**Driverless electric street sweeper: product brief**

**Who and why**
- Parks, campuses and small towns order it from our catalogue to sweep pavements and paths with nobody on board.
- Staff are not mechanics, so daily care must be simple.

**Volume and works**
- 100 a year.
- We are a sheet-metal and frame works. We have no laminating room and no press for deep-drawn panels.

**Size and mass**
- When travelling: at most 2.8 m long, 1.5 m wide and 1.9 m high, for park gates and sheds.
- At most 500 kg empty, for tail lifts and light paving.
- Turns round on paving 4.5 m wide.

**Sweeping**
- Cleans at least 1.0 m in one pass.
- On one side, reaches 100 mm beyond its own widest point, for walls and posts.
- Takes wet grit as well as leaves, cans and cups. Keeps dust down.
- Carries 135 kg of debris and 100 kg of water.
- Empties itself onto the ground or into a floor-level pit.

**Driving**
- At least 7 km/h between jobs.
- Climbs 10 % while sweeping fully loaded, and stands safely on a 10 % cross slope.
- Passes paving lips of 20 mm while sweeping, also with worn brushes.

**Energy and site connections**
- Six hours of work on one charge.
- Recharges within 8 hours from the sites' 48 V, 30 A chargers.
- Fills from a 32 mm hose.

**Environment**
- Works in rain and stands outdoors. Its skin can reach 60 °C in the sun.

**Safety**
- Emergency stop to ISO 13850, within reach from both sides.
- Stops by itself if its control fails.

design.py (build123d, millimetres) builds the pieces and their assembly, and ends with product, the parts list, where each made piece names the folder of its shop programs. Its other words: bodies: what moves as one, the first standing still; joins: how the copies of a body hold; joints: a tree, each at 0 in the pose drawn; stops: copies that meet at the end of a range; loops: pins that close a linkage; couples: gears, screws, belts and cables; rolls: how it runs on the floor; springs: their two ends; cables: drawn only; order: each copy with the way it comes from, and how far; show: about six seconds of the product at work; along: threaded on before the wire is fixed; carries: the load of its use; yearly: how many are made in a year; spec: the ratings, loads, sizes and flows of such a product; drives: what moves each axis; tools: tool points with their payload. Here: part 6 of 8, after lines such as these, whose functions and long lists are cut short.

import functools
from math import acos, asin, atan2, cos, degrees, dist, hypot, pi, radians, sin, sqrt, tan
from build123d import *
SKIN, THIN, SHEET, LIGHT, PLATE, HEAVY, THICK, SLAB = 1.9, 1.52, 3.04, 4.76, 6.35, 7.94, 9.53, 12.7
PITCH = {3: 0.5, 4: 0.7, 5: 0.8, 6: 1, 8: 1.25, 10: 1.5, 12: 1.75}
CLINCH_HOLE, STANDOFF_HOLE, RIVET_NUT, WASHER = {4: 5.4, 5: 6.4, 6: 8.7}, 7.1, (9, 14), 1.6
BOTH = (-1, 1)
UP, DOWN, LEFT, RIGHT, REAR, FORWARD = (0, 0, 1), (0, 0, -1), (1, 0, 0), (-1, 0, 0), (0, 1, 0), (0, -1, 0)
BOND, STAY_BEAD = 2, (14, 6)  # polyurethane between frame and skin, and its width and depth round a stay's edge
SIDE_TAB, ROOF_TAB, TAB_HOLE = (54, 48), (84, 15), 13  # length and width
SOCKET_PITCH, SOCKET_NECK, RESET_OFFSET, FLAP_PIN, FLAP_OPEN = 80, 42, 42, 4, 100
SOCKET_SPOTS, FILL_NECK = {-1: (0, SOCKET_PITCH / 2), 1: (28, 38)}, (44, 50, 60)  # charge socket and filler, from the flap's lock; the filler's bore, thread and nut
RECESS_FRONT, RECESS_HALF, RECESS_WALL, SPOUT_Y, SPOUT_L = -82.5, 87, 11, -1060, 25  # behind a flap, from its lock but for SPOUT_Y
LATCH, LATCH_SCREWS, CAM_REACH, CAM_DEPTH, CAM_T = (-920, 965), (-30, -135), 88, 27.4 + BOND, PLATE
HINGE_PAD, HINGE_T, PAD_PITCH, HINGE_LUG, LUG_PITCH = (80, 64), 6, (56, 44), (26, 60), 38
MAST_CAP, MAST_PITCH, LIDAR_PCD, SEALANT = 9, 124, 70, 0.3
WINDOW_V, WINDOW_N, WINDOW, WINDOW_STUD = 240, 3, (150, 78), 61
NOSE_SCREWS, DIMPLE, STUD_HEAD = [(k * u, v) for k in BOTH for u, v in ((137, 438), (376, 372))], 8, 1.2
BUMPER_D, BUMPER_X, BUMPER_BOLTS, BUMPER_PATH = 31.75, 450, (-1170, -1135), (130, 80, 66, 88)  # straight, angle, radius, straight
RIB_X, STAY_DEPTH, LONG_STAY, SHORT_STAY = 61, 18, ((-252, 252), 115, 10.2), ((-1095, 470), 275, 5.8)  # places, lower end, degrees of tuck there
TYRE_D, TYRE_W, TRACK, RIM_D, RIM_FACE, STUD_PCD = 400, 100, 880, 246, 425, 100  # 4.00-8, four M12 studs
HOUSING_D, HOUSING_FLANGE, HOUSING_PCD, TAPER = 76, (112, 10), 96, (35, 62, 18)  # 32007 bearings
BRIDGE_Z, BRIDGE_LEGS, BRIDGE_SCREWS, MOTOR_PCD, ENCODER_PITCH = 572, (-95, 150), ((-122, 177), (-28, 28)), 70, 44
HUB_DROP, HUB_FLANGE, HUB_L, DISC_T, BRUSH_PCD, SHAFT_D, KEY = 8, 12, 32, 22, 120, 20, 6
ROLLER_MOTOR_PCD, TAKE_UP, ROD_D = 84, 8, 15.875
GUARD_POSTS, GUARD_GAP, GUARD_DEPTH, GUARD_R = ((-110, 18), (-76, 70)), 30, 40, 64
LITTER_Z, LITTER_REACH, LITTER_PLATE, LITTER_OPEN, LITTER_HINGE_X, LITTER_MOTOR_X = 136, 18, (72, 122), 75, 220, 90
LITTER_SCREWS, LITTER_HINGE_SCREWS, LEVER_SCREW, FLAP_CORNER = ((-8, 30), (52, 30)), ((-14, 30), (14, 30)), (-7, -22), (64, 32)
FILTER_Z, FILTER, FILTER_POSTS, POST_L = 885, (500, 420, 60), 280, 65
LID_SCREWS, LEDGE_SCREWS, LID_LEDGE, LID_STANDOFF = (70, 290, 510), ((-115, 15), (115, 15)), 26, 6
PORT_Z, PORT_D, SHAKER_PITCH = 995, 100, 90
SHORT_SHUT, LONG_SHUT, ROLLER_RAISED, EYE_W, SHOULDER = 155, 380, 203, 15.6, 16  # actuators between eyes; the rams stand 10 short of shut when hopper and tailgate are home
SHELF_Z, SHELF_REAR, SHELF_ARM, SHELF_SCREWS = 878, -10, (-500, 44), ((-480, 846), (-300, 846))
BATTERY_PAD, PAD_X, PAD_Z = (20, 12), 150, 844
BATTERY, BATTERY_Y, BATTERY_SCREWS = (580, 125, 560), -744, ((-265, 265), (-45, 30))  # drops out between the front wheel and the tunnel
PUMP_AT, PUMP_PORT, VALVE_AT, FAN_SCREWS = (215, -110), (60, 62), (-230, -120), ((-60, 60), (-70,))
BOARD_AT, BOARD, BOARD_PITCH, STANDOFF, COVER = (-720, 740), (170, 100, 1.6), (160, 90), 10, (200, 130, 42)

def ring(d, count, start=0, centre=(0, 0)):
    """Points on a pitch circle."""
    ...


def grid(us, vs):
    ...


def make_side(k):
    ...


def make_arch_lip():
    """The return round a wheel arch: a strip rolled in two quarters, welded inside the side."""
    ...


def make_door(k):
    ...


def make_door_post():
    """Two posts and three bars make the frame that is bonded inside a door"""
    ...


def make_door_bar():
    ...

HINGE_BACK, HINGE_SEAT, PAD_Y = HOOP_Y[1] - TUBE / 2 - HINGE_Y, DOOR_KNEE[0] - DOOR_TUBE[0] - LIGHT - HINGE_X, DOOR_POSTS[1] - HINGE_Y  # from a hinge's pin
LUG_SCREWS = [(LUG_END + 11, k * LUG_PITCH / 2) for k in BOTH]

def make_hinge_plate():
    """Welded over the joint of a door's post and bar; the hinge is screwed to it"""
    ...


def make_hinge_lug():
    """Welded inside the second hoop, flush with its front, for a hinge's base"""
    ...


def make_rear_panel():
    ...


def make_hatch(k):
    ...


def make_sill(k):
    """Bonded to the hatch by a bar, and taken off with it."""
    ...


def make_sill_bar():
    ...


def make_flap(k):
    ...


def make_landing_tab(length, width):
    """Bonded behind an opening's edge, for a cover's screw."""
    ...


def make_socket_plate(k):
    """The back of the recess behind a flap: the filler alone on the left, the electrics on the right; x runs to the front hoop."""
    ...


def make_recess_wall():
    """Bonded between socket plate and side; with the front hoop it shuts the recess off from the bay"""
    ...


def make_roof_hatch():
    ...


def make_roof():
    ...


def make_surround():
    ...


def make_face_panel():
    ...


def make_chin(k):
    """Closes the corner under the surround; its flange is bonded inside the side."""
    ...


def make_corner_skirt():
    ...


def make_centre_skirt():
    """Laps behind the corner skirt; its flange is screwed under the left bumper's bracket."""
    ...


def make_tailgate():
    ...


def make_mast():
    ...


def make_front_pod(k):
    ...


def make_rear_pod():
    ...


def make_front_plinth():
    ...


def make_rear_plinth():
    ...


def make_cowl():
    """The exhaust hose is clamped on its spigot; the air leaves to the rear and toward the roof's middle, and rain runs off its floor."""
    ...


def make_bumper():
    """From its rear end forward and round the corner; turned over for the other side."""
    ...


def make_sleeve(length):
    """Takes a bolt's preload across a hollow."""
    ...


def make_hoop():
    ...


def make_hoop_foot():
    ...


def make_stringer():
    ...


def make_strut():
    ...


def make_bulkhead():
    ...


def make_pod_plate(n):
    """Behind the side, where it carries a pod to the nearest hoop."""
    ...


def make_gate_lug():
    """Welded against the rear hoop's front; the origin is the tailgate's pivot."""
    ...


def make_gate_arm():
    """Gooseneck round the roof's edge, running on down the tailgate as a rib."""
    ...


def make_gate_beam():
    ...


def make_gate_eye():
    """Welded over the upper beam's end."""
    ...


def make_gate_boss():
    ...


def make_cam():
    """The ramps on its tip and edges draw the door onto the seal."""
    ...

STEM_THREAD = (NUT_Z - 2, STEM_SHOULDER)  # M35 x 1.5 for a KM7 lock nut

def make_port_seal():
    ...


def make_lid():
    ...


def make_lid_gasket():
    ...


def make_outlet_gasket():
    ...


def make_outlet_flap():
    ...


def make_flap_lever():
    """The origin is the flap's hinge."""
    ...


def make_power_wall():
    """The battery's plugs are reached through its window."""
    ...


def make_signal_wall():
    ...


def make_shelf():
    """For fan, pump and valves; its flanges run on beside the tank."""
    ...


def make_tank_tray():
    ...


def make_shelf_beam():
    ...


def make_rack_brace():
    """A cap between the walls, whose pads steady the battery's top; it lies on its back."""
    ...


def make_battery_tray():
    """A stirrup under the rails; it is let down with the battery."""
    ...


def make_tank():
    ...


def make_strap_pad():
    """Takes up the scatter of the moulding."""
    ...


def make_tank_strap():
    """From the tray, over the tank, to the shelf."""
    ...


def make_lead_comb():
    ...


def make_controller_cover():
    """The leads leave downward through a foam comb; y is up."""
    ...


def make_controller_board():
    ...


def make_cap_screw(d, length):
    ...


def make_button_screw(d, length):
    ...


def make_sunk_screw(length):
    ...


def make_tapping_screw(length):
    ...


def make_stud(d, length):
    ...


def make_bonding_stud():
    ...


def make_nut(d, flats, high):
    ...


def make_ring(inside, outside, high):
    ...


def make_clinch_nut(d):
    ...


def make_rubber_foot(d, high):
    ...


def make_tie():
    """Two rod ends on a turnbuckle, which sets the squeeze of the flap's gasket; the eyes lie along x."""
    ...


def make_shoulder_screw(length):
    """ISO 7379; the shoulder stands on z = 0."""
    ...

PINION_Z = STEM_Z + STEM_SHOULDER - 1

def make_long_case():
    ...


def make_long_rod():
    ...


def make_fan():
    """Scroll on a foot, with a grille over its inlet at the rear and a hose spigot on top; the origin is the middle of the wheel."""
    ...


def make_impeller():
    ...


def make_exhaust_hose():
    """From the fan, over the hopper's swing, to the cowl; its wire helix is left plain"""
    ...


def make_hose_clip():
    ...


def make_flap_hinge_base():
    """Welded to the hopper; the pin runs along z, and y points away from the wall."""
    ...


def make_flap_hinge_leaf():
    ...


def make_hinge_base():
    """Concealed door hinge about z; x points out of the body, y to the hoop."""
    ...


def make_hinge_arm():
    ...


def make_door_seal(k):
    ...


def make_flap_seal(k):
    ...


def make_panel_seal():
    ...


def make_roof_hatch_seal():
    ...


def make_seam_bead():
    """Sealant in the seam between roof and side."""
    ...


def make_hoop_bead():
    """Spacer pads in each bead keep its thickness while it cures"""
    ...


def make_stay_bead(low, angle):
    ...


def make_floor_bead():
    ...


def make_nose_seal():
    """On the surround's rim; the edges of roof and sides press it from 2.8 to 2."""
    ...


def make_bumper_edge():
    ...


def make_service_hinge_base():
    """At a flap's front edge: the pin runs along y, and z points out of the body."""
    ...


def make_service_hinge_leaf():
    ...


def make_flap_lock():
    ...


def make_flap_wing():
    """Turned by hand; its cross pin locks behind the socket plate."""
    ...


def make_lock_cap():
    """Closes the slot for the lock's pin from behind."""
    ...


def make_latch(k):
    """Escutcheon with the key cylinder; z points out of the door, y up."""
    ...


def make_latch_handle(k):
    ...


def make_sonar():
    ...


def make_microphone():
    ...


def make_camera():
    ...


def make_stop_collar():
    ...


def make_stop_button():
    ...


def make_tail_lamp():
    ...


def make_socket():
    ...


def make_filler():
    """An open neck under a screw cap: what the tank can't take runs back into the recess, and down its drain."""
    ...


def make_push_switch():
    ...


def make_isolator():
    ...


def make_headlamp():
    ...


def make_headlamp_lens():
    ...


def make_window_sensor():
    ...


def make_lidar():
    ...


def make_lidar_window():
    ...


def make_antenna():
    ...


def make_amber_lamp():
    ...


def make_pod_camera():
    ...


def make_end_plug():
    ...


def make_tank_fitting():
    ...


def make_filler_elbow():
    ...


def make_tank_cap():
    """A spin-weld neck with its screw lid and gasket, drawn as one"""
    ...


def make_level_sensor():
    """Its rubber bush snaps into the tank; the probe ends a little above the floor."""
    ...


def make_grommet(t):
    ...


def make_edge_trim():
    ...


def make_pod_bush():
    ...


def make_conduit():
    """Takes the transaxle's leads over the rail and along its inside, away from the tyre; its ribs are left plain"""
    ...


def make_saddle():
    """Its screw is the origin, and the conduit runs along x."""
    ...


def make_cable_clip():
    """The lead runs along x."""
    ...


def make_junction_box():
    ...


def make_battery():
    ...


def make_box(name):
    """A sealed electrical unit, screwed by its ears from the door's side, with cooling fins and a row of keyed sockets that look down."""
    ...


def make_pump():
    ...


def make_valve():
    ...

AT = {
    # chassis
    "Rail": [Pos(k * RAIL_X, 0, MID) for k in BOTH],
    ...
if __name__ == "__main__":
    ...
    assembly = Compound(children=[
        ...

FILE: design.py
        *[at * make_sonar() for at in AT["Fill sensor"]],  # Fill sensor
        *[at * make_lid_gasket() for at in AT["Lid gasket"]],  # Lid gasket
        *[at * make_lid() for at in AT["Lid"]],  # Lid
        *[at * make_button_screw(5, 8) for at in AT["Lid screw"]],  # Lid screw
        *[at * make_ring(5, STANDOFF_HOLE, LID_STANDOFF) for at in AT["Lid standoff"]],  # Lid standoff
        *[at * make_outlet_gasket() for at in AT["Outlet gasket"]],  # Outlet gasket
        *[at * make_outlet_flap() for at in AT["Outlet flap"]],  # Outlet flap
        *[at * make_flap_lever() for at in AT["Flap lever"]],  # Flap lever
        *[at * make_tie() for at in AT["Tie"]],  # Tie
        *[at * make_shoulder_screw(SHOULDER) for at in AT["Tie screw"]],  # Tie screw
        *[at * make_nut(8, 13, 4) for at in AT["Jam nut"]],  # Jam nut
        *[at * make_flap_hinge_base() for at in AT["Flap hinge base"]],  # Flap hinge base
        *[at * make_flap_hinge_leaf() for at in AT["Flap hinge leaf"]],  # Flap hinge leaf
        *[at * make_long_case() for at in AT["Ram"]],  # Ram
        *[at * make_long_rod() for at in AT["Ram rod"]],  # Ram rod
        *[at * make_shoulder_screw(SHOULDER) for at in AT["Ram screw"]],  # Ram screw
        *[at * make_battery_tray() for at in AT["Battery tray"]],  # Battery tray
        *[at * make_battery() for at in AT["Battery"]],  # Battery
        *[at * make_cap_screw(8, 16) for at in AT["Battery screw"]],  # Battery screw
        *[at * make_cap_screw(6, 12) for at in AT["Tray screw"]],  # Tray screw
        *[at * make_signal_wall() for at in AT["Signal wall"]],  # Signal wall
        *[at * make_power_wall() for at in AT["Power wall"]],  # Power wall
        *[at * make_button_screw(6, 20) for at in AT["Rack screw"]],  # Rack screw
        *[at * make_grommet(SHEET) for at in AT["Grommet"]],  # Grommet
        *[at * make_edge_trim() for at in AT["Edge trim"]],  # Edge trim
        *[at * make_conduit() for at in AT["Conduit"]],  # Conduit
        *[at * make_saddle() for at in AT["Saddle"]],  # Saddle
        *[at * make_clinch_nut(6) for at in AT["Saddle nut"]],  # Saddle nut
        *[at * make_rack_brace() for at in AT["Rack brace"]],  # Rack brace
        *[at * make_clinch_nut(6) for at in AT["Brace nut"]],  # Brace nut
        *[at * make_button_screw(6, 10) for at in AT["Brace screw"]],  # Brace screw
        *[at * make_rubber_foot(*BATTERY_PAD) for at in AT["Battery pad"]],  # Battery pad
        *[at * make_shelf_beam() for at in AT["Shelf beam"]],  # Shelf beam
        *[at * make_shelf() for at in AT["Shelf"]],  # Shelf
        *[at * make_tank_tray() for at in AT["Tank tray"]],  # Tank tray
        *[at * make_button_screw(6, 12) for at in AT["Shelf screw"]],  # Shelf screw
        *[at * make_clinch_nut(6) for at in AT["Shelf nut"]],  # Shelf nut
        *[at * make_tank() for at in AT["Tank"]],  # Tank
        *[at * make_tank_fitting() for at in AT["Tank fitting"]],  # Tank fitting
        *[at * make_filler_elbow() for at in AT["Filler elbow"]],  # Filler elbow
        *[at * make_tank_cap() for at in AT["Tank cap"]],  # Tank cap
        *[at * make_level_sensor() for at in AT["Level sensor"]],  # Level sensor
        *[at * make_tank_strap() for at in AT["Tank strap"]],  # Tank strap
        *[at * make_strap_pad() for at in AT["Strap pad"]],  # Strap pad
        *[at * make_button_screw(6, 10) for at in AT["Tank screw"]],  # Tank screw
        *[at * make_pump() for at in AT["Pump"]],  # Pump
        *[at * make_valve() for at in AT["Valve"]],  # Valve
        *[at * make_fan() for at in AT["Fan"]],  # Fan
        *[at * make_impeller() for at in AT["Impeller"]],  # Impeller
        *[at * make_exhaust_hose() for at in AT["Exhaust hose"]],  # Exhaust hose
        *[at * make_hose_clip() for at in AT["Hose clip"]],  # Hose clip
        *[at * make_port_seal() for at in AT["Port seal"]],  # Port seal
        *[at * make_button_screw(5, 12) for at in AT["Unit screw"]],  # Unit screw
        *[at * make_box("Computer") for at in AT["Computer"]],  # Computer
        *[at * make_box("Ethernet switch") for at in AT["Ethernet switch"]],  # Ethernet switch
        *[at * make_box("Router") for at in AT["Router"]],  # Router
        *[at * make_box("Satellite receiver") for at in AT["Satellite receiver"]],  # Satellite receiver
        *[at * make_box("Traction drive") for at in AT["Traction drive"]],  # Traction drive
        *[at * make_box("Roller drive") for at in AT["Roller drive"]],  # Roller drive
        *[at * make_box("Brush drive") for at in AT["Brush drive"]],  # Brush drive
        *[at * make_box("Actuator drive") for at in AT["Actuator drive"]],  # Actuator drive
        *[at * make_box("Converter 24 V") for at in AT["Converter 24 V"]],  # Converter 24 V
        *[at * make_box("Converter 12 V") for at in AT["Converter 12 V"]],  # Converter 12 V
        *[at * make_box("Contactor") for at in AT["Contactor"]],  # Contactor
        *[at * make_box("Second contactor") for at in AT["Second contactor"]],  # Second contactor
        *[at * make_box("Fuse box") for at in AT["Fuse box"]],  # Fuse box
        *[at * make_box("Safety relay") for at in AT["Safety relay"]],  # Safety relay
        *[at * make_box("Drive fuse box") for at in AT["Drive fuse box"]],  # Drive fuse box
        *[at * make_box("Branch fuse box") for at in AT["Branch fuse box"]],  # Branch fuse box
        *[at * make_button_screw(5, 10) for at in AT["Box screw"]],  # Box screw
        *[at * make_clinch_nut(5) for at in AT["Box nut"]],  # Box nut
        *[at * make_ring(3, 4.2, STANDOFF) for at in AT["Board standoff"]],  # Board standoff
        *[at * make_controller_board() for at in AT["Controller board"]],  # Controller board
        *[at * make_button_screw(3, 6) for at in AT["Board screw"]],  # Board screw
        *[at * make_controller_cover() for at in AT["Controller cover"]],  # Controller cover
        *[at * make_lead_comb() for at in AT["Lead comb"]],  # Lead comb
        *[at * make_button_screw(5, 8) for at in AT["Cover screw"]],  # Cover screw
        *[at * make_clinch_nut(5) for at in AT["Cover nut"]],  # Cover nut
        *[at * make_hoop() for at in AT["Hoop"]],  # Hoop
        *[at * make_hoop_foot() for at in AT["Hoop foot"]],  # Hoop foot
        *[at * make_cap_screw(8, 16) for at in AT["Foot screw"]],  # Foot screw
        *[at * make_stringer() for at in AT["Stringer"]],  # Stringer
        *[at * make_strut() for at in AT["Strut"]],  # Strut
        *[at * make_bulkhead() for at in AT["Bulkhead"]],  # Bulkhead
        *[at * make_clinch_nut(5) for at in AT["Bulkhead nut"]],  # Bulkhead nut
        *[at * make_socket_plate(-1) for at in AT["Right socket plate"]],  # Right socket plate
        *[at * make_socket_plate(1) for at in AT["Left socket plate"]],  # Left socket plate
        *[at * make_recess_wall() for at in AT["Recess wall"]],  # Recess wall
        *[at * make_sleeve(SPOUT_L) for at in AT["Spout"]],  # Spout
        *[at * make_clinch_nut(4) for at in AT["Recess nut"]],  # Recess nut
        *[at * make_lock_cap() for at in AT["Lock cap"]],  # Lock cap
        *[at * make_pod_plate(0) for at in AT["Front pod plate"]],  # Front pod plate

        *[at * make_pod_plate(1) for at in AT["Rear pod plate"]],  # Rear pod plate
        *[at * make_pod_bush() for at in AT["Pod bush"]],  # Pod bush
        *[at * make_socket() for at in AT["Charge socket"]],  # Charge socket
        *[at * make_isolator() for at in AT["Isolator"]],  # Isolator
        *[at * make_filler() for at in AT["Water inlet"]],  # Water inlet
        *[at * make_push_switch() for at in AT["Reset button"]],  # Reset button
        *[at * make_ring(SOCKET_NECK, 54, 6) for at in AT["Socket nut"]],  # Socket nut
        *[at * make_ring(*FILL_NECK[1:], 6) for at in AT["Filler nut"]],  # Filler nut
        *[at * make_gate_lug() for at in AT["Gate lug"]],  # Gate lug
        *[at * make_gate_boss() for at in AT["Gate boss"]],  # Gate boss
        *[at * make_cable_clip() for at in AT["Cable clip"]],  # Cable clip
        *[at * make_hoop_bead() for at in AT["Hoop bead"]],  # Hoop bead
        *[at * make_stay_bead(*LONG_STAY[1:]) for at in AT["Long bead"]],  # Long bead
        *[at * make_stay_bead(*SHORT_STAY[1:]) for at in AT["Short bead"]],  # Short bead
        *[at * make_floor_bead() for at in AT["Floor bead"]],  # Floor bead
        *[at * make_side(-1) for at in AT["Right side"]],  # Right side
        *[at * make_side(1) for at in AT["Left side"]],  # Left side
        *[at * make_ring(5.3, 15, BOND) for at in AT["Side spacer"]],  # Side spacer
        *[at * make_arch_lip() for at in AT["Arch lip"]],  # Arch lip
        *[at * make_landing_tab(*SIDE_TAB) for at in AT["Landing tab"]],  # Landing tab
        *[at * make_landing_tab(*ROOF_TAB) for at in AT["Roof tab"]],  # Roof tab
        *[at * make_clinch_nut(5) for at in AT["Tab nut"]],  # Tab nut
        *[at * make_button_screw(5, 10) for at in AT["Panel screw"]],  # Panel screw
        *[at * make_rear_panel() for at in AT["Rear panel"]],  # Rear panel
        *[at * make_panel_seal() for at in AT["Panel seal"]],  # Panel seal
        *[at * make_hatch(-1) for at in AT["Right hatch"]],  # Right hatch
        *[at * make_hatch(1) for at in AT["Left hatch"]],  # Left hatch
        *[at * make_sill(-1) for at in AT["Right sill"]],  # Right sill
        *[at * make_sill(1) for at in AT["Left sill"]],  # Left sill
        *[at * make_sill_bar() for at in AT["Sill bar"]],  # Sill bar
        *[at * make_flap(-1) for at in AT["Right flap"]],  # Right flap
        *[at * make_flap(1) for at in AT["Left flap"]],  # Left flap
        *[at * make_flap_seal(-1) for at in AT["Right flap seal"]],  # Right flap seal
        *[at * make_flap_seal(1) for at in AT["Left flap seal"]],  # Left flap seal
        *[at * make_service_hinge_base() for at in AT["Service hinge base"]],  # Service hinge base
        *[at * make_service_hinge_leaf() for at in AT["Service hinge leaf"]],  # Service hinge leaf
        *[at * make_sunk_screw(25) for at in AT["Recess screw"]],  # Recess screw
        *[at * make_sunk_screw(12) for at in AT["Flap screw"]],  # Flap screw
        *[at * make_nut(4, 7, 5) for at in AT["Flap nut"]],  # Flap nut
        *[at * make_flap_lock() for at in AT["Flap lock"]],  # Flap lock
        *[at * make_flap_wing() for at in AT["Flap wing"]],  # Flap wing
        *[at * make_stud(3, 12) for at in AT["Flap pin"]],  # Flap pin
        *[at * make_door(-1) for at in AT["Right door"]],  # Right door
        *[at * make_door(1) for at in AT["Left door"]],  # Left door
        *[at * make_door_post() for at in AT["Door post"]],  # Door post
        *[at * make_door_bar() for at in AT["Door bar"]],  # Door bar
        *[at * make_door_seal(-1) for at in AT["Right door seal"]],  # Right door seal
        *[at * make_door_seal(1) for at in AT["Left door seal"]],  # Left door seal
        *[at * make_hinge_plate() for at in AT["Hinge plate"]],  # Hinge plate
        *[at * make_clinch_nut(6) for at in AT["Door nut"]],  # Door nut
        *[at * make_button_screw(6, 16) for at in AT["Door screw"]],  # Door screw
        *[at * make_hinge_lug() for at in AT["Hinge lug"]],  # Hinge lug
        *[at * make_hinge_base() for at in AT["Hinge base"]],  # Hinge base
        *[at * make_hinge_arm() for at in AT["Hinge arm"]],  # Hinge arm
        *[at * make_cap_screw(6, 12) for at in AT["Hinge screw"]],  # Hinge screw
        *[at * make_latch(-1) for at in AT["Right latch"]],  # Right latch
        *[at * make_latch_handle(-1) for at in AT["Right handle"]],  # Right handle
        *[at * make_latch(1) for at in AT["Left latch"]],  # Left latch
        *[at * make_latch_handle(1) for at in AT["Left handle"]],  # Left handle
        *[at * make_button_screw(5, 10) for at in AT["Latch screw"]],  # Latch screw
        *[at * make_cam() for at in AT["Cam"]],  # Cam
        *[at * make_ring(5.3, 15, 1.2) for at in AT["Cam washer"]],  # Cam washer
        *[at * make_button_screw(5, 12) for at in AT["Cam screw"]],  # Cam screw
        *[at * make_stop_collar() for at in AT["Stop collar"]],  # Stop collar
        *[at * make_stop_button() for at in AT["Stop button"]],  # Stop button
        *[at * make_push_switch() for at in AT["Tip switch"]],  # Tip switch
        *[at * make_sonar() for at in AT["Sonar"]],  # Sonar
        *[at * make_nut(22, 27, 5) for at in AT["Panel nut"]],  # Panel nut
        *[at * make_chin(-1) for at in AT["Right chin"]],  # Right chin
        *[at * make_chin(1) for at in AT["Left chin"]],  # Left chin
        *[at * make_corner_skirt() for at in AT["Corner skirt"]],  # Corner skirt
        *[at * make_centre_skirt() for at in AT["Centre skirt"]],  # Centre skirt
        *[at * make_button_screw(5, 8) for at in AT["Apron screw"]],  # Apron screw
        *[at * make_clinch_nut(5) for at in AT["Apron nut"]],  # Apron nut
        *[at * make_button_screw(6, 8) for at in AT["Apron top screw"]],  # Apron top screw
        *[at * make_bumper() for at in AT["Bumper"]],  # Bumper
        *[at * make_bumper_edge() for at in AT["Bumper edge"]],  # Bumper edge
        *[at * make_end_plug() for at in AT["End plug"]],  # End plug
        *[at * make_sleeve(BUMPER_D) for at in AT["Bumper sleeve"]],  # Bumper sleeve
        *[at * make_cap_screw(8, 40) for at in AT["Bumper bolt"]],  # Bumper bolt
        *[at * make_front_pod(-1) for at in AT["Right front pod"]],  # Right front pod
        *[at * make_front_pod(1) for at in AT["Left front pod"]],  # Left front pod
        *[at * make_rear_pod() for at in AT["Rear pod"]],  # Rear pod
        *[at * make_tapping_screw(25) for at in AT["Pod screw"]],  # Pod screw
        *[at * make_amber_lamp() for at in AT["Amber lamp"]],  # Amber lamp
        *[at * make_pod_camera() for at in AT["Pod camera"]],  # Pod camera
        *[at * make_tapping_screw(16) for at in AT["Pod unit screw"]],  # Pod unit screw
        *[at * make_roof() for at in AT["Roof"]],  # Roof
        *[at * make_roof_hatch() for at in AT["Roof hatch"]],  # Roof hatch
        *[at * make_roof_hatch_seal() for at in AT["Roof hatch seal"]],  # Roof hatch seal
        *[at * make_seam_bead() for at in AT["Seam bead"]],  # Seam bead
        *[at * make_mast() for at in AT["Mast"]],  # Mast
        *[at * make_cowl() for at in AT["Cowl"]],  # Cowl
        *[at * make_tapping_screw(16) for at in AT["Roof screw"]],  # Roof screw
        *[at * make_lidar() for at in AT["Lidar"]],  # Lidar
        *[at * make_lidar_window() for at in AT["Lidar window"]],  # Lidar window
        *[at * make_cap_screw(4, 16) for at in AT["Lidar screw"]],  # Lidar screw
        *[at * make_front_plinth() for at in AT["Front plinth"]],  # Front plinth
        *[at * make_rear_plinth() for at in AT["Rear plinth"]],  # Rear plinth
        *[at * make_antenna() for at in AT["Antenna"]],  # Antenna
        *[at * make_nut(12, 18, 6) for at in AT["Thin nut"]],  # Thin nut
        *[at * make_surround() for at in AT["Surround"]],  # Surround
        *[at * make_nose_seal() for at in AT["Nose seal"]],  # Nose seal
        *[at * make_ring(5.3, 13, 1) for at in AT["Surround washer"]],  # Surround washer
        *[at * make_button_screw(5, 16) for at in AT["Surround screw"]],  # Surround screw
        *[at * make_bonding_stud() for at in AT["Nose stud"]],  # Nose stud
        *[at * make_nut(6, 10, 7) for at in AT["Nose nut"]],  # Nose nut
        *[at * make_face_panel() for at in AT["Face"]],  # Face
        *[at * make_headlamp() for at in AT["Headlamp"]],  # Headlamp
        *[at * make_headlamp_lens() for at in AT["Headlamp lens"]],  # Headlamp lens
        *[at * make_ring(100, 124, 8) for at in AT["Lamp ring"]],  # Lamp ring
        *[at * make_camera() for at in AT["Camera"]],  # Camera
        *[at * make_microphone() for at in AT["Microphone"]],  # Microphone
        *[at * make_window_sensor() for at in AT["Window sensor"]],  # Window sensor
        *[at * make_nut(6, 10, 7) for at in AT["Sensor nut"]],  # Sensor nut
        *[at * make_tailgate() for at in AT["Tailgate"]],  # Tailgate
        *[at * make_gate_beam() for at in AT["Gate beam"]],  # Gate beam
        *[at * make_ring(6, *RIVET_NUT) for at in AT["Gate nut"]],  # Gate nut
        *[at * make_ring(6.4, 18, WASHER) for at in AT["Gate washer"]],  # Gate washer
        *[at * make_button_screw(6, 20) for at in AT["Gate screw"]],  # Gate screw
        *[at * make_gate_arm() for at in AT["Gate arm"]],  # Gate arm
        *[at * make_gate_eye() for at in AT["Gate eye"]],  # Gate eye
        *[at * make_shoulder_screw(10) for at in AT["Gate pivot screw"]],  # Gate pivot screw
        *[at * make_tail_lamp() for at in AT["Tail lamp"]],  # Tail lamp
        *[at * make_junction_box() for at in AT["Junction box"]],  # Junction box
    ])


# ================================================================ the product
STEEL, ALUMINIUM, STAINLESS, BAR = "mild steel S235", "aluminium 5052-H32", "stainless steel 304", "aluminium 6061-T6"
WHITE, BLACK, ZINC, BARE, BRIGHT = "#f2f4f3 paint", "#1b1e22 paint", "zinc steel", "aluminium", "stainless steel"
PLASTIC, RUBBER, RED = "black plastic", "black rubber", "#e0142d plastic"
TRANSAXLE = "transaxle: brushless motor 48 V 2200 W 2650 rpm, 25:1 gearbox with differential, spring brake and encoders"
REAR_WHEEL, STEERED_WHEEL = "wheel 4.00-8 with non-marking solid tyre", "wheel 300 x 84 with non-marking solid tyre"
SERVO_UNIT, WORM_UNIT = "servo 48 V 400 W 2500 rpm with drive, 15:1 planetary gearbox and 1.5 N m spring brake that falls in with the supply", "worm geared motor 24 V 60 W with angle sensor and 70 N m slip clutch"
SIDE_MOTOR, FRONT_MOTOR = "brushless geared motor 48 V 90 W 25:1 with Hall sensors", "brushless geared motor 48 V 150 W 25:1 with Hall sensors"
LIFT_UNIT, RAM_UNIT = "linear actuator 24 V 25 W, 750 N push only, stroke 50, Hall feedback", "linear actuator 24 V 110 W, 2500 N, stroke 270, Hall feedback"
ROLLER_UNIT, FAN_UNIT = "brushless motor 48 V 1000 W 3000 rpm with Hall sensors", "centrifugal fan 48 V 500 W with brushless motor, drive and inlet grille"
FLAP_HINGE, DOOR_HINGE = "weld-on hinge with stop", "concealed steel gooseneck hinge 30 with stop, screw-on"
LITTER_HINGE, SERVICE_HINGE, FLAP_LOCK_UNIT = "steel hinge 48, one leaf drilled and one to weld on", "aluminium hinge 110 x 47 x 3 with stainless pin and stop, countersunk for M4", "quarter-turn wing lock with detent"
LITTER_UNIT = "sealed worm geared motor 24 V 20 W, 4 N m at 15 rpm, with lever and angle sensor"
RIGHT_LATCH, LEFT_LATCH = (f"quarter-turn handle latch with lock and detent, {hand} hand" for hand in ("right", "left"))
STOP_UNIT, LIDAR_UNIT, LAMP_UNIT = "emergency stop switch 22 mm with yellow collar, two closed contacts 24 V 3 A", "32-line spinning lidar 12 V 12 W", "LED headlamp 24 V 15 W with light ring"


def thread(d, pitch, z0, z1, spot=(0, 0), male=False):
    return {"male": male, "d": d, "pitch": pitch, "from": [*spot, z0], "to": [*spot, z1]}


def tapped(d, spots, depth, z=0):
    return [thread(d, PITCH[d], z, z + depth, spot) for spot in spots]


def made(material, finish):
    return {"material": material, "finish": finish}


def bought(what, grams, finish, material=None, threads=None):
    return {key: value for key, value in {"bought": what, "grams": grams, "finish": finish, "material": material, "threads": threads}.items() if value}


def hex_post(length, grams):
    return bought(f"hex spacer M6 x {length}, male-female", grams, ZINC, threads=[thread(6, 1, 0, -8, male=True), thread(6, 1, length, length - 12)])


def bead(size, grams):
    return bought(f"bead of polyurethane adhesive {size}, on 2 mm spacer pads", grams, RUBBER, "rubber")


MOTOR_THREADS, SHAFT_THREAD = tapped(6, ring(MOTOR_PCD, 4, 45), 16), tapped(8, [(0, 0)], 20, 1 - LIGHT - HUB_DROP - HUB_L)
NECK = [thread(22, 1.5, 0, -26, male=True)]
WIDE_NECK = [thread(SOCKET_NECK, 1.5, 0, -20, male=True)]
SHOULDER_SCREW = bought("shoulder screw ISO 7379 10 x 16, M8", 24, "blackened steel", threads=[thread(8, 1.25, 0, -13, male=True)])
BONDING_STUD = bought("bonding stud M6 x 13 on a 23 mm head", 6, BRIGHT, STAINLESS, threads=[thread(6, 1, STUD_HEAD, STUD_HEAD + 13, male=True)])
RIVET_NUT_M6 = bought("flush steel rivet nut M6 x 14", 4, ZINC, threads=tapped(6, [(0, 0)], 9, 5))
PIECES = {
    "Rail": made(STEEL, BLACK),
    "Cross member": made(STEEL, BLACK),
    "Steering rib": made(STEEL, BLACK),
    "Outrigger": made(STEEL, BLACK),
    "Steering plate": made(STEEL, BLACK),
    "Swing plate": made(STEEL, BLACK),
    "Lift bracket": made(STEEL, BLACK),
    "Bumper bracket": made(STEEL, BLACK),
    "Axle hanger": made(STEEL, BLACK),
    "Hanger web": made(STEEL, BLACK),
    "Steering stop": made(STEEL, BLACK),
    "Roller hanger": made(STEEL, BLACK),
    "Roller lug": made(STEEL, BLACK),
    "Hopper lug": made(STEEL, BLACK),
    "Tip lug": made(STEEL, BLACK),
    "Long stay": made(STEEL, BLACK),
    "Short stay": made(STEEL, BLACK),
    "Splash floor": made(STEEL, BLACK),
    "Side lug": made(STEEL, BLACK),
    "Floor grommet": bought("membrane grommet for a 50 hole in 1.5 mm sheet", 12, RUBBER, "rubber EPDM"),
    "Hanging tab": made(STEEL, BLACK),
    "Drain cock": bought("ball drain cock for 12 mm hose, panel mounting", 90, "brass", threads=NECK),
    "Sounder": bought("sealed voice and warning sounder 12 V 5 W", 70, PLASTIC, threads=NECK),
    "Spring lug": made(STEEL, BLACK),
    "Rivet nut": RIVET_NUT_M6,
    "Hopper rest": {"bought": "FOOT 30x13"},
    "Earthing strap": made("rubber EPDM", RUBBER),
    "Strap screw": {"bought": "ISO7380 M6x16"},
    "Transaxle": bought(TRANSAXLE, 28000, BLACK),
    "Half shaft": bought(TRANSAXLE, 2500, "blackened steel", threads=[thread(12, 1.75, 0, 22, spot, True) for spot in ring(STUD_PCD, 4, 45)]),
    "Axle bolt": {"bought": "ISO4762 M10x35"},
    "Axle nut": {"bought": "ISO7040 M10"},
    "Rim": bought(REAR_WHEEL, 2800, BLACK),
    "Tyre": bought(REAR_WHEEL, 6500, "#a9a8a4 rubber", "rubber"),
    "Wheel nut": {"bought": "ISO7040 M12"},
    "Head housing": made(BAR, BARE),
    "Housing screw": {"bought": "ISO4762 M8x20"},
    "Stem": made("alloy steel 42CrMo4", ZINC) | {"threads": [thread(TAPER[0], 1.5, STEM_THREAD[0], STEM_THREAD[1], male=True)]},
    "Bearing cone": bought("tapered roller bearing 32007", 140, "steel"),
    "Bearing cup": bought("tapered roller bearing 32007", 85, "steel"),
    "Shaft seal": bought("lip seal 42 x 62 x 7", 18, RUBBER, "rubber NBR"),
    "Grease ring": bought("steel sealing ring for bearing 32007", 9, ZINC),
    "Lock nut": bought("self-locking shaft nut KM7, M35 x 1.5", 65, ZINC, threads=[thread(TAPER[0], 1.5, 0, 8)]),
    "Key": bought("parallel key DIN 6885 A 8 x 7 x 32", 13, "steel"),
    "Magnet holder": made(BAR, BARE),
    "Magnet": {"bought": "MAGNET 6x3"},
    "Gear": made("steel C45", "blackened steel"),
    "Pinion": made("steel C45", "blackened steel"),
    "Pinion washer": bought("shaft end washer 6.6 x 22 x 2.5", 7, ZINC),
    "Pinion screw": {"bought": "ISO4762 M6x16"},
    "Set screw": {"bought": "ISO4026 M6x8"},
    "Bridge": made(STEEL, BLACK),
    "Bridge washer": {"bought": "ISO7089 M8"},
    "Bridge screw": {"bought": "ISO4762 M8x16"},
    "Gear cover": made(ALUMINIUM, BARE),
    "Gear cover screw": {"bought": "ISO7380 M5x8"},
    "Steering servo": bought(SERVO_UNIT, 3900, BLACK, threads=MOTOR_THREADS),
    "Steering shaft": bought(SERVO_UNIT, 250, "steel", threads=tapped(6, [(0, 0)], 16, PINION_Z + 0.5 - BRIDGE_Z - LIGHT)),
    "Servo screw": {"bought": "ISO4762 M6x16"},
    "Encoder": bought("magnetic absolute encoder 12 V, CAN", 70, PLASTIC),
    "Encoder screw": {"bought": "ISO4762 M4x10"},
    "Fork crown": made("structural steel S355", BLACK),
    "Fork leg": made("structural steel S355", BLACK),
    "Fork screw": {"bought": "ISO4762 M8x25"},
    "Front axle": made("steel C45", ZINC),
    "Front rim": bought(STEERED_WHEEL, 1800, BLACK),
    "Front tyre": bought(STEERED_WHEEL, 3400, "#a9a8a4 rubber", "rubber"),
    "Wheel bearing inner": bought("sealed ball bearing 6204-2RS", 40, "steel"),
    "Wheel bearing outer": bought("sealed ball bearing 6204-2RS", 65, "steel"),
    "Spacer": made(STEEL, ZINC),
    "Front axle screw": {"bought": "ISO4762 M10x25"},
    "Swing gearmotor": bought(WORM_UNIT, 2400, BARE),
    "Swing sleeve": bought(WORM_UNIT, 250, "steel"),
    "Swing washer": {"bought": "ISO7089 M8"},
    "Swing screw": {"bought": "ISO4762 M8x25"},
    "Yoke plate": made(STEEL, BLACK),
    "Yoke cheek": made(STEEL, BLACK),
    "Yoke washer": {"bought": "ISO7089 M8"},
    "Yoke screw": {"bought": "ISO4762 M8x20"},
    "Front yoke plate": made(STEEL, BLACK),
    "Front yoke cheek": made(STEEL, BLACK),
    "Link": made(BAR, "black anodised aluminium"),
    "Bush": made("acetal (POM)", "white plastic"),
    "Pin": made(STAINLESS, BRIGHT),
    "Clip": {"bought": "DIN6799 12"},
    "Spring post": made(STEEL, BLACK),
    "Light spring": made("spring steel", ZINC),
    "Heavy spring": made("spring steel", ZINC),
    "Lift actuator": bought(LIFT_UNIT, 650, BLACK),
    "Lift rod": bought(LIFT_UNIT, 150, BRIGHT),
    "Lift screw": SHOULDER_SCREW,
    "Side cheek": made(STEEL, BLACK),
    "Front cheek": made(STEEL, BLACK),
    "Side deck": made(STEEL, BLACK),
    "Front deck": made(STEEL, BLACK),
    "Feeler": made(STEEL, BLACK),
    "Feeler screw": {"bought": "ISO7380 M5x10"},
    "Jet": bought("flat spray jet with 8 mm push-in fitting, M10", 15, PLASTIC, threads=[thread(10, 1.5, 0, -12, male=True)]),
    "Side gearmotor": bought(SIDE_MOTOR, 2000, BLACK, threads=MOTOR_THREADS),
    "Front gearmotor": bought(FRONT_MOTOR, 2600, "#cfd0d2 paint", threads=MOTOR_THREADS),
    "Side brush shaft": bought(SIDE_MOTOR, 250, "steel", threads=SHAFT_THREAD),
    "Front brush shaft": bought(FRONT_MOTOR, 250, "steel", threads=SHAFT_THREAD),
    "Gearmotor screw": {"bought": "ISO4762 M6x16"},
    "Hub": made(BAR, BARE),
    "Hub washer": bought("shaft end washer 8.4 x 32 x 4", 23, ZINC),
    "Hub screw": {"bought": "ISO4762 M8x20"},
    "Side brush disc": bought("disc brush 420, polypropylene", 450, PLASTIC, "polypropylene"),
    "Side bristles": bought("disc brush 420, polypropylene", 700, RED, "polypropylene"),
    "Front brush disc": bought("disc brush 560, polypropylene", 950, PLASTIC, "polypropylene"),
    "Front bristles": bought("disc brush 560, polypropylene", 1100, RED, "polypropylene"),
    "Brush washer": bought("wide washer ISO 7093 M8", 6, ZINC),
    "Brush bolt": {"bought": "ISO4762 M8x35"},
    "Pivot tube": made(STEEL, BLACK),
    "Hopper tube": made(STAINLESS, BRIGHT),
    "Pivot rod": made(STEEL, ZINC),
    "Pivot shim": bought("pack of stainless shim washers 8.4 x 24, made up to the gap", 6, BRIGHT, STAINLESS),
    "Pivot screw": {"bought": "ISO4762 M8x25"},
    "Lift arm": made(STEEL, BLACK),
    "Drive arm": made(STEEL, BLACK),
    "Skid": made(STEEL, BLACK),
    "Spring horn": made(STEEL, BLACK),
    "Idler plate": made(STEEL, BLACK),
    "Idler screw": {"bought": "ISO4762 M8x16"},
    "Roller": bought("roller brush 600 x 280 with a 25 mm idler shaft and a slotted drive socket", 5400, "#c9b23a plastic"),
    "Drive stub": made("steel C45", ZINC),
    "Drive pin": bought("dowel pin ISO 8734 8 m6 x 50", 20, "steel"),
    "Pulley key": bought("parallel key DIN 6885 A 6 x 6 x 25", 7, "steel"),
    "Flange housing": bought("flange bearing SBLF205", 450, "#2f4f6f paint"),
    "Flange insert": bought("flange bearing SBLF205", 90, "steel", threads=[{"male": False, "d": 6, "pitch": 1, "from": [0, 12.5, 25], "to": [0, 17, 25]}]),
    "Flange screw": {"bought": "ISO4762 M8x20"},
    "Roller motor": bought(ROLLER_UNIT, 4600, BLACK, threads=tapped(6, ring(ROLLER_MOTOR_PCD, 4, 45), 16)),
    "Roller motor shaft": bought(ROLLER_UNIT, 500, "steel"),
    "Roller motor washer": {"bought": "ISO7089 M6"},
    "Roller motor screw": {"bought": "ISO7380 M6x20"},
    "Roller pulley": bought("toothed pulley 5MGT, 72 teeth, bore 20", 350, BARE, threads=[{"male": False, "d": 6, "pitch": 1, "from": [0, 10, 16], "to": [0, 20, 16]}]),
    "Motor pulley": bought("toothed pulley 5MGT, 18 teeth, bore 14", 50, BARE, threads=[{"male": False, "d": 6, "pitch": 1, "from": [0, 7, 16], "to": [0, 14, 16]}]),
    "Belt": bought("toothed belt GT3 800-5MGT-15", 55, RUBBER, "rubber"),
    "Short post": hex_post(GUARD_GAP, 16),
    "Guard back": made(ALUMINIUM, BARE),
    "Long post": hex_post(GUARD_DEPTH, 22),
    "Belt guard": made(ALUMINIUM, BARE),
    "Guard screw": {"bought": "ISO7380 M6x10"},
    "Tunnel side": made(STEEL, BLACK),
    "Tunnel front": made(STEEL, BLACK),
    "Tunnel rear": made(STEEL, BLACK),
    "Litter flap": made(STEEL, BLACK),
    "Litter hinge base": bought(LITTER_HINGE, 120, BLACK, STEEL),
    "Litter hinge leaf": bought(LITTER_HINGE, 80, BLACK, STEEL),
    "Litter motor": bought(LITTER_UNIT, 480, BARE),
    "Litter lever": bought(LITTER_UNIT, 60, ZINC, threads=[{"male": False, "d": 5, "pitch": 0.8, "from": [LEVER_SCREW[0], LITTER_REACH, LEVER_SCREW[1]], "to": [LEVER_SCREW[0], LITTER_REACH - 9.5, LEVER_SCREW[1]]}]),
    "Litter nut": {"bought": "CLINCH M5"},
    "Litter screw": {"bought": "ISO7380 M5x10"},
    "Tunnel screw": {"bought": "ISO7380 M6x16"},
    "Shim": bought("pack of slotted stainless shims 35 x 35 for M6, made up to the gap", 18, BRIGHT, STAINLESS),
    "Tunnel door": made(STEEL, BLACK),
    "Doorway nut": {"bought": "CLINCH M5"},
    "Doorway screw": {"bought": "ISO7380 M5x6"},
    "Chute flange": made(STEEL, BLACK),
    "Chute seal": made("foam", RUBBER),
    "Long skirt": made("rubber EPDM", RUBBER),
    "Flap skirt": made("rubber EPDM", RUBBER),
    "Short skirt": made("rubber EPDM", RUBBER),
    "Long strip": made(STEEL, ZINC),
    "Short strip": made(STEEL, ZINC),
    "Skirt nut": {"bought": "CLINCH M5"},
    "Skirt screw": {"bought": "ISO7380 M5x12"},
    "Tub": made(STAINLESS, BRIGHT),
    "Hopper front": made(STAINLESS, BRIGHT),
    "Hopper rear": made(STAINLESS, BRIGHT),
    "Filter deck": made(STAINLESS, BRIGHT),
    "Baffle": made(STAINLESS, BRIGHT),
    "Hopper ear": made(STAINLESS, BRIGHT),
    "Tip boss": made(STAINLESS, BRIGHT),
    "Filter gasket": made("foam", RUBBER),
    "Filter": bought("pleated polyester panel filter 500 x 420 x 60, 4 m2", 2600, "#7fa6cf plastic"),
    "Filter post": hex_post(POST_L, 38),
    "Filter clamp": made(ALUMINIUM, BARE),
    "Filter screw": {"bought": "ISO7380 M6x12"},
    "Filter nut": {"bought": "CLINCH M6"},
    "Shaker": bought("vibrator 24 V 30 W with enclosed weights", 1100, ZINC),
    "Shaker screw": {"bought": "ISO4762 M5x10"},
    "Shaker nut": {"bought": "CLINCH M5"},
    "Gland": bought("sealing grommet for a 14 hole", 3, RUBBER, "rubber EPDM"),
    "Fill sensor": bought("sealed ultrasonic level switch 12 V, range 700", 25, "#59626b plastic", threads=NECK),
    "Lid gasket": made("foam", RUBBER),
    "Lid": made(ALUMINIUM, BARE),
    "Lid screw": {"bought": "ISO7380 M5x8"},
    "Lid standoff": {"bought": "STANDOFF M5x6"},
    "Outlet gasket": made("foam", RUBBER),
    "Outlet flap": made(STAINLESS, BRIGHT),
    "Flap lever": made(STAINLESS, BRIGHT),
    "Tie": bought("turnbuckle link with two POS10 rod ends and lock nuts", 330, ZINC),
    "Tie screw": SHOULDER_SCREW,
    "Jam nut": {"bought": "ISO4035 M8"},
    "Flap hinge base": bought(FLAP_HINGE, 50, BRIGHT, STAINLESS),
    "Flap hinge leaf": bought(FLAP_HINGE, 45, BRIGHT, STAINLESS),
    "Ram": bought(RAM_UNIT, 1700, BARE),
    "Ram rod": bought(RAM_UNIT, 450, BRIGHT),
    "Ram screw": SHOULDER_SCREW,
    "Battery tray": made(STEEL, BLACK),
    "Battery": bought("sealed LiFePO4 battery pack 48 V 140 Ah with management, protection, thermistors, 150 A fuse, and a charge port with its own 40 A fuse and a relay that the charger's pilot closes", 65000, "#30445c paint", threads=tapped(8, grid(*BATTERY_SCREWS), 18)),
    "Battery screw": {"bought": "ISO4762 M8x16"},
    "Tray screw": {"bought": "ISO4762 M6x12"},
    "Signal wall": made(ALUMINIUM, BARE),
    "Power wall": made(ALUMINIUM, BARE),
    "Rack screw": {"bought": "ISO7380 M6x20"},
    "Grommet": bought("rubber grommet for a 50 hole", 12, RUBBER, "rubber EPDM"),
    "Edge trim": bought("edge trim for 3 mm sheet, joined to a ring", 25, RUBBER, "rubber EPDM"),
    "Conduit": bought("corrugated polyamide conduit NW 29, 620 long", 70, PLASTIC, "PA6"),
    "Saddle": bought("one-hole steel conduit clip 34", 16, ZINC, STEEL),
    "Saddle nut": {"bought": "CLINCH M6"},
    "Rack brace": made(ALUMINIUM, BARE),
    "Brace nut": {"bought": "CLINCH M6"},
    "Brace screw": {"bought": "ISO7380 M6x10"},
    "Battery pad": {"bought": "FOOT 20x12"},
    "Shelf beam": made("aluminium 6063-T6", BARE),
    "Shelf": made(ALUMINIUM, BARE),
    "Tank tray": made(ALUMINIUM, BARE),
    "Shelf screw": {"bought": "ISO7380 M6x12"},
    "Shelf nut": {"bought": "CLINCH M6"},
    "Tank": made("HDPE", "#e6e4da plastic"),
    "Tank fitting": bought("spin-weld tank boss G1/4", 10, "white plastic", "HDPE"),
    "Filler elbow": bought("spin-weld tank elbow for 32 mm hose", 40, "white plastic", "HDPE"),
    "Tank cap": bought("spin-weld rinse port 50 with screw lid", 40, PLASTIC, "HDPE"),
    "Level sensor": bought("capacitive level probe 12 V, 440 long, with a rubber bush", 120, PLASTIC, "rubber EPDM"),
    "Tank strap": made(STEEL, ZINC),
    "Strap pad": made("foam", RUBBER),
    "Tank screw": {"bought": "ISO7380 M6x10"},
    "Pump": bought("diaphragm water pump 24 V 40 W, 3 bar, with pressure switch and strainer", 1200, PLASTIC, threads=tapped(5, grid((-40, 40), [0]), 12)),
    "Valve": bought("block of three solenoid valves 24 V 5 W, normally shut", 450, PLASTIC, threads=tapped(5, grid((-40, 40), [0]), 12)),
    "Fan": bought(FAN_UNIT, 4800, "#5a5f66 paint", threads=tapped(5, grid(FAN_SCREWS[0], [0]), 14, SHELF_Z - PORT_Z)),
    "Impeller": bought(FAN_UNIT, 700, BARE),
    "Exhaust hose": bought("wire-wound polyurethane air hose 90 x 600", 330, "#6d7278 plastic", "TPU"),
    "Hose clip": bought("worm-drive hose clip 80 to 100", 35, BRIGHT),
    "Port seal": made("foam", RUBBER),
    "Unit screw": {"bought": "ISO7380 M5x12"},
    "Computer": bought("fanless driving computer 12 V 90 W, IP65", 3200, BLACK),
    "Ethernet switch": bought("Ethernet switch 12 V 6 W, IP65", 400, BLACK),
    "Router": bought("mobile router 12 V 6 W, IP65", 300, BLACK),
    "Satellite receiver": bought("satellite and inertial receiver 12 V 4 W, IP65", 450, BARE),
    "Traction drive": bought("brushless motor drive 48 V, 100 A from the battery, 150 A a phase, with two-channel safe torque off and a brake request, IP65", 2100, BARE),
    "Roller drive": bought("brushless motor drive 48 V 50 A, IP65", 700, BARE),
    "Brush drive": bought("three-channel brushless drive 48 V 3 x 10 A, IP65", 750, BARE),
    "Actuator drive": bought("ten-channel DC motor drive 24 V 10 x 8 A, IP65", 650, BARE),
    "Converter 24 V": bought("isolated converter 48 to 24 V 600 W, IP65", 900, BARE),
    "Converter 12 V": bought("isolated converter 48 to 12 V 240 W, IP65", 600, BARE),
    "Contactor": bought("main contactor 48 V 150 A with precharge and mirror contact, IP65", 550, PLASTIC),
    "Second contactor": bought("contactor 48 V 150 A with mirror contact, IP65", 500, PLASTIC),
    "Fuse box": bought("fuse box 58 V with 125 A main fuse, 20 and 7.5 A, IP65", 500, PLASTIC),
    "Safety relay": bought("two-channel safety relay unit 24 V 16 A with inputs for stop buttons, two safety edges, watchdog, interlock, reset and contactor feedback, and outputs for two contactors, safe torque off and a brake, IP65", 250, "#e0b400 plastic"),
    "Drive fuse box": bought("fuse box 58 V with fuses of 100, 35, 20, 15 and 15 A, IP65", 450, PLASTIC),
    "Branch fuse box": bought("fuse box 32 V with two buses: fuses of 15, 10 and 5 A, and of 15 and 1 A, IP65", 220, PLASTIC),
    "Box screw": {"bought": "ISO7380 M5x10"},
    "Box nut": {"bought": "CLINCH M5"},
    "Board standoff": {"bought": "STANDOFF M3x10"},
    "Controller board": made("FR4", "green plastic"),
    "Board screw": {"bought": "ISO7380 M3x6"},
    "Controller cover": made(ALUMINIUM, BARE),
    "Lead comb": made("foam", RUBBER),
    "Cover screw": {"bought": "ISO7380 M5x8"},
    "Cover nut": {"bought": "CLINCH M5"},
    "Hoop": made("aluminium 6061-T4", BARE),
    "Hoop foot": made(ALUMINIUM, BARE),
    "Foot screw": {"bought": "ISO4762 M8x16"},
    "Stringer": made("aluminium 6063-T6", BARE),
    "Strut": made("aluminium 6063-T6", BARE),
    "Bulkhead": made(ALUMINIUM, BARE),
    "Bulkhead nut": {"bought": "CLINCH M5"},
    "Right socket plate": made(ALUMINIUM, BARE),
    "Left socket plate": made(ALUMINIUM, BARE),
    "Recess wall": made("PETG", WHITE),
    "Spout": made("aluminium 6063-T6", BARE),
    "Recess nut": {"bought": "CLINCH M4"},
    "Lock cap": bought("ABS end cap 25 x 10", 3, PLASTIC, "ABS"),
    "Front pod plate": made(ALUMINIUM, BARE),
    "Rear pod plate": made(ALUMINIUM, BARE),
    "Pod bush": bought("ribbed cable bush for a 14 hole", 1, RUBBER, "rubber EPDM"),
    "Charge socket": bought("charge socket 48 V 30 A with pilot and interlock contacts", 110, PLASTIC, threads=WIDE_NECK),
    "Isolator": bought("battery isolator switch 48 V 150 A", 110, RED, threads=NECK),
    "Water inlet": bought("filler neck with 44 mm bore, in which a 32 mm hose hangs, with gasket and tethered screw cap", 95, "#2c7fd0 plastic", threads=[thread(FILL_NECK[1], 1.5, 0, -30, male=True)]),
    "Reset button": bought("push button 22 mm, 24 V 3 A, IP67", 35, "#2c5fd0 plastic", threads=NECK),
    "Socket nut": bought("panel nut M42 x 1.5", 9, PLASTIC, threads=[thread(SOCKET_NECK, 1.5, 0, 6)]),
    "Filler nut": bought("panel nut M50 x 1.5", 8, PLASTIC, threads=[thread(FILL_NECK[1], 1.5, 0, 6)]),
    "Gate lug": made(ALUMINIUM, BARE),
    "Gate boss": made(BAR, BARE),
    "Cable clip": bought("bond-on cable clip 19 x 19 for a 5 mm lead", 1, PLASTIC, "PA6"),
    "Hoop bead": bead("25 x 2500", 155),
    "Long bead": bead("14 x 380", 30),
    "Short bead": bead("14 x 220", 17),
    "Floor bead": bead("4 x 1600", 14),
    "Right side": made(ALUMINIUM, WHITE),
    "Left side": made(ALUMINIUM, WHITE),
    "Side spacer": bought("self-adhesive nylon washer 5.3 x 15 x 2", 0.4, PLASTIC, "PA6"),
    "Arch lip": made(ALUMINIUM, WHITE),
    "Landing tab": made(ALUMINIUM, WHITE),
    "Roof tab": made(ALUMINIUM, WHITE),
    "Tab nut": {"bought": "CLINCH M5"},
    "Panel screw": {"bought": "ISO7380 M5x10"},
    "Rear panel": made(ALUMINIUM, WHITE),
    "Panel seal": bought("EPDM edge seal 3.4 for 2 mm sheet, joined to a ring of 1900", 25, "#b9bcbe rubber", "rubber EPDM"),
    "Right hatch": made(ALUMINIUM, WHITE),
    "Left hatch": made(ALUMINIUM, WHITE),
    "Right sill": made(ALUMINIUM, WHITE),
    "Left sill": made(ALUMINIUM, WHITE),
    "Sill bar": made("aluminium 6063-T6", BARE),
    "Right flap": made(ALUMINIUM, WHITE),
    "Left flap": made(ALUMINIUM, WHITE),
    "Right flap seal": bought("EPDM sponge flap seal 13 x 5.6 on a steel core, joined to a ring, right", 12, "black rubber", "foam"),
    "Left flap seal": bought("EPDM sponge flap seal 13 x 5.6 on a steel core, joined to a ring, left", 12, "black rubber", "foam"),
    "Service hinge base": bought(SERVICE_HINGE, 32, WHITE, BAR),
    "Service hinge leaf": bought(SERVICE_HINGE, 30, WHITE, BAR),
    "Recess screw": {"bought": "ISO10642 M4x25", "finish": WHITE},
    "Flap screw": {"bought": "ISO10642 M4x12", "finish": WHITE},
    "Flap nut": {"bought": "ISO10511 M4"},
    "Flap lock": bought(FLAP_LOCK_UNIT, 12, "white plastic", threads=[thread(12, 1.75, 0, -9, male=True)]),
    "Flap wing": bought(FLAP_LOCK_UNIT, 14, "chrome"),
    "Flap pin": bought(FLAP_LOCK_UNIT, 0.7, "steel"),
    "Right door": made(ALUMINIUM, WHITE),
    "Left door": made(ALUMINIUM, WHITE),
    "Door post": made("aluminium 6061-T4", BARE),
    "Door bar": made("aluminium 6063-T6", BARE),
    "Right door seal": bought("EPDM sponge door seal 13 x 5.6 on a steel core, joined to a ring, right", 45, "black rubber", "foam"),
    "Left door seal": bought("EPDM sponge door seal 13 x 5.6 on a steel core, joined to a ring, left", 45, "black rubber", "foam"),
    "Hinge plate": made(ALUMINIUM, BARE),
    "Door nut": {"bought": "CLINCH M6"},
    "Door screw": {"bought": "ISO7380 M6x16"},
    "Hinge lug": made(ALUMINIUM, BARE),
    "Hinge base": bought(DOOR_HINGE, 190, ZINC, STEEL, [{"male": False, "d": 6, "pitch": 1, "from": [x, HINGE_BACK, z], "to": [x, HINGE_BACK - HINGE_T, z]} for x, z in LUG_SCREWS]),
    "Hinge arm": bought(DOOR_HINGE, 460, ZINC, STEEL),
    "Hinge screw": {"bought": "ISO4762 M6x12"},
    "Right latch": bought(RIGHT_LATCH, 260, "chrome", threads=tapped(5, grid([0], LATCH_SCREWS), 8.5)),
    "Right handle": bought(RIGHT_LATCH, 150, "chrome", threads=tapped(5, [(0, 0)], 14, -CAM_DEPTH - CAM_T)),
    "Left latch": bought(LEFT_LATCH, 260, "chrome", threads=tapped(5, grid([0], LATCH_SCREWS), 8.5)),
    "Left handle": bought(LEFT_LATCH, 150, "chrome", threads=tapped(5, [(0, 0)], 14, -CAM_DEPTH - CAM_T)),
    "Latch screw": {"bought": "ISO7380 M5x10"},
    "Cam": made(STEEL, ZINC),
    "Cam washer": bought("wide washer ISO 7093 M5", 2, ZINC),
    "Cam screw": {"bought": "ISO7380 M5x12"},
    "Stop collar": bought(STOP_UNIT, 50, "#f2c200 plastic", threads=NECK),
    "Stop button": bought(STOP_UNIT, 15, "#a81c22 plastic"),
    "Tip switch": bought("key switch 22 mm, held to run, two contacts 24 V 3 A, IP67", 60, "chrome", threads=NECK),
    "Sonar": bought("ultrasonic sensor 12 V", 25, "#59626b plastic", threads=NECK),
    "Panel nut": bought("panel nut M22 x 1.5", 5, PLASTIC, threads=[thread(22, 1.5, 0, 5)]),
    "Right chin": made(ALUMINIUM, WHITE),
    "Left chin": made(ALUMINIUM, WHITE),
    "Corner skirt": made(ALUMINIUM, WHITE),
    "Centre skirt": made(ALUMINIUM, WHITE),
    "Apron screw": {"bought": "ISO7380 M5x8"},
    "Apron nut": {"bought": "CLINCH M5"},
    "Apron top screw": {"bought": "ISO7380 M6x8"},
    "Bumper": made(STEEL, BLACK),
    "Bumper edge": bought("pressure-sensitive safety edge 24 V, two channels, EPDM, 240 long", 110, RUBBER, "rubber EPDM"),
    "End plug": bought("ribbed tube plug 31.75", 8, RUBBER, "TPE"),
    "Bumper sleeve": made(STEEL, BLACK),
    "Bumper bolt": {"bought": "ISO4762 M8x40"},
    "Right front pod": made("ASA", WHITE),
    "Left front pod": made("ASA", WHITE),
    "Rear pod": made("ASA", WHITE),
    "Pod screw": {"bought": "TAPPING 4.2x25"},
    "Amber lamp": bought("amber LED beacon 24 V 4 W", 110, "#f07d0a plastic"),
    "Pod camera": bought("fisheye camera 12 V 2 W", 80, "#2a2d31 plastic"),
    "Pod unit screw": {"bought": "TAPPING 4.2x16"},
    "Roof": made(ALUMINIUM, WHITE),
    "Roof hatch": made(ALUMINIUM, WHITE),
    "Roof hatch seal": bought("EPDM edge seal 3.4 for 2 mm sheet, joined to a ring of 560", 8, "#b9bcbe rubber", "rubber EPDM"),
    "Seam bead": bought("bead of polyurethane seam sealant", 9, "#8e9296 rubber", "rubber"),
    "Mast": made("ASA", WHITE),
    "Cowl": made("ASA", WHITE),
    "Roof screw": {"bought": "TAPPING 4.2x16"},
    "Lidar": bought(LIDAR_UNIT, 850, BARE, threads=tapped(4, ring(LIDAR_PCD, 3, 90), 12)),
    "Lidar window": bought(LIDAR_UNIT, 100, "#0b1b30 plastic"),
    "Lidar screw": {"bought": "ISO4762 M4x16"},
    "Front plinth": made("PETG", WHITE),
    "Rear plinth": made("PETG", WHITE),
    "Antenna": bought("satellite antenna 150, hollow M12 stud", 350, "white plastic", threads=[thread(12, 1.75, 0, -32, male=True)]),
    "Thin nut": {"bought": "ISO4035 M12"},
    "Surround": made("ABS", WHITE),
    "Nose seal": bought("self-adhesive EPDM sponge strip 11.5 x 2.8", 15, RUBBER, "foam"),
    "Surround washer": bought("nylon sealing washer 5.3 x 13 x 1", 1, PLASTIC, "PA6"),
    "Surround screw": {"bought": "ISO7380 M5x16"},
    "Nose stud": BONDING_STUD,
    "Nose nut": {"bought": "ISO7040 M6"},
    "Face": made("PC", "#101820 plastic"),
    "Headlamp": bought(LAMP_UNIT, 380, "#e4e6ee plastic", threads=[thread(100, 2, 0, -30, male=True)]),
    "Headlamp lens": bought(LAMP_UNIT, 60, "#4a4d57 plastic"),
    "Lamp ring": bought("lamp clamp ring M100 x 2", 35, PLASTIC, threads=[thread(100, 2, 0, 8)]),
    "Camera": bought("camera 12 V 2 W", 70, "#1c242c plastic", threads=NECK),
    "Microphone": bought("sealed microphone 12 V", 12, "#2c343c plastic", threads=[thread(12, 1.75, 0, -20, male=True)]),
    "Window sensor": bought("solid-state lidar 12 V 10 W, field 120 x 90 degrees", 650, "#27323c plastic", threads=[thread(6, 1, 0, -16, (k * WINDOW_STUD, 0), True) for k in BOTH]),
    "Sensor nut": {"bought": "ISO7040 M6"},
    "Tailgate": made("ABS", WHITE),
    "Gate beam": made("aluminium 6063-T6", BARE),
    "Gate nut": RIVET_NUT_M6,
    "Gate washer": bought("wide washer ISO 7093 M6", 3, BRIGHT),
    "Gate screw": {"bought": "ISO7380 M6x20"},
    "Gate arm": made(ALUMINIUM, BARE),
    "Gate eye": made(ALUMINIUM, BARE),

    "Gate pivot screw": bought("shoulder screw ISO 7379 10 x 10, M8", 20, "blackened steel", threads=[thread(8, 1.25, 0, -13, male=True)]),
    "Tail lamp": bought("LED tail lamp 24 V 3 W", 120, "#b01820 plastic", threads=NECK),
    "Junction box": bought("sealed junction box 120 x 80 x 35 with terminals", 160, "#8d9196 plastic", "ABS"),
}
for name, piece in PIECES.items():
    if "bought" not in piece:
        piece["folder"] = name.lower().replace(" ", "_")


def copies(*names):
    """'Pin' is all pins, 'Pin-3' one of them, ('Pin', 5, 4) four from the fifth on."""
    found = []
    for name in names:
        if isinstance(name, tuple):
            found += [f"{name[0]}-{n}" for n in range(name[1], name[1] + name[2])]
        else:
            found += [f"{name}-{n + 1}" for n in range(len(AT[name]))] if name in AT else [name]
    return found


def share(name, n, of):
    """The nth of so many equal shares of a piece's copies, counted from 0."""
    count = len(AT[name]) // of
    return name, n * count + 1, count


def place_of(copy):
    name, _, n = copy.rpartition("-")
    return AT[name][int(n) - 1]


def way_of(copy, way=UP):
    place = place_of(copy)
    return tuple(round(v, 5) + 0.0 for v in (place * Pos(*way)).position - place.position)


def tied(how, many, *onto):
    """Joins each of many copies to its share of the others."""
    many, onto = copies(many), copies(*onto)
    count = max(len(many), len(onto))
    return [[many[n * len(many) // count], onto[n * len(onto) // count], how] for n in range(count)]


def crossed(how, many, *onto):
    return [[a, b, how] for a in copies(many) for b in copies(*onto)]


def by_side(how, many, right, left):
    return [[copy, left if place_of(copy).position.X > 0 else right, how] for copy in copies(many)]


# ---------------------------------------------------------------- bodies and joints
SIDES, LIFT_NAMES, RELIEF = ("Right", "Left"), ("right", "left", "front"), copies(("Light spring", 1, 2), "Heavy spring", "Light spring-3")
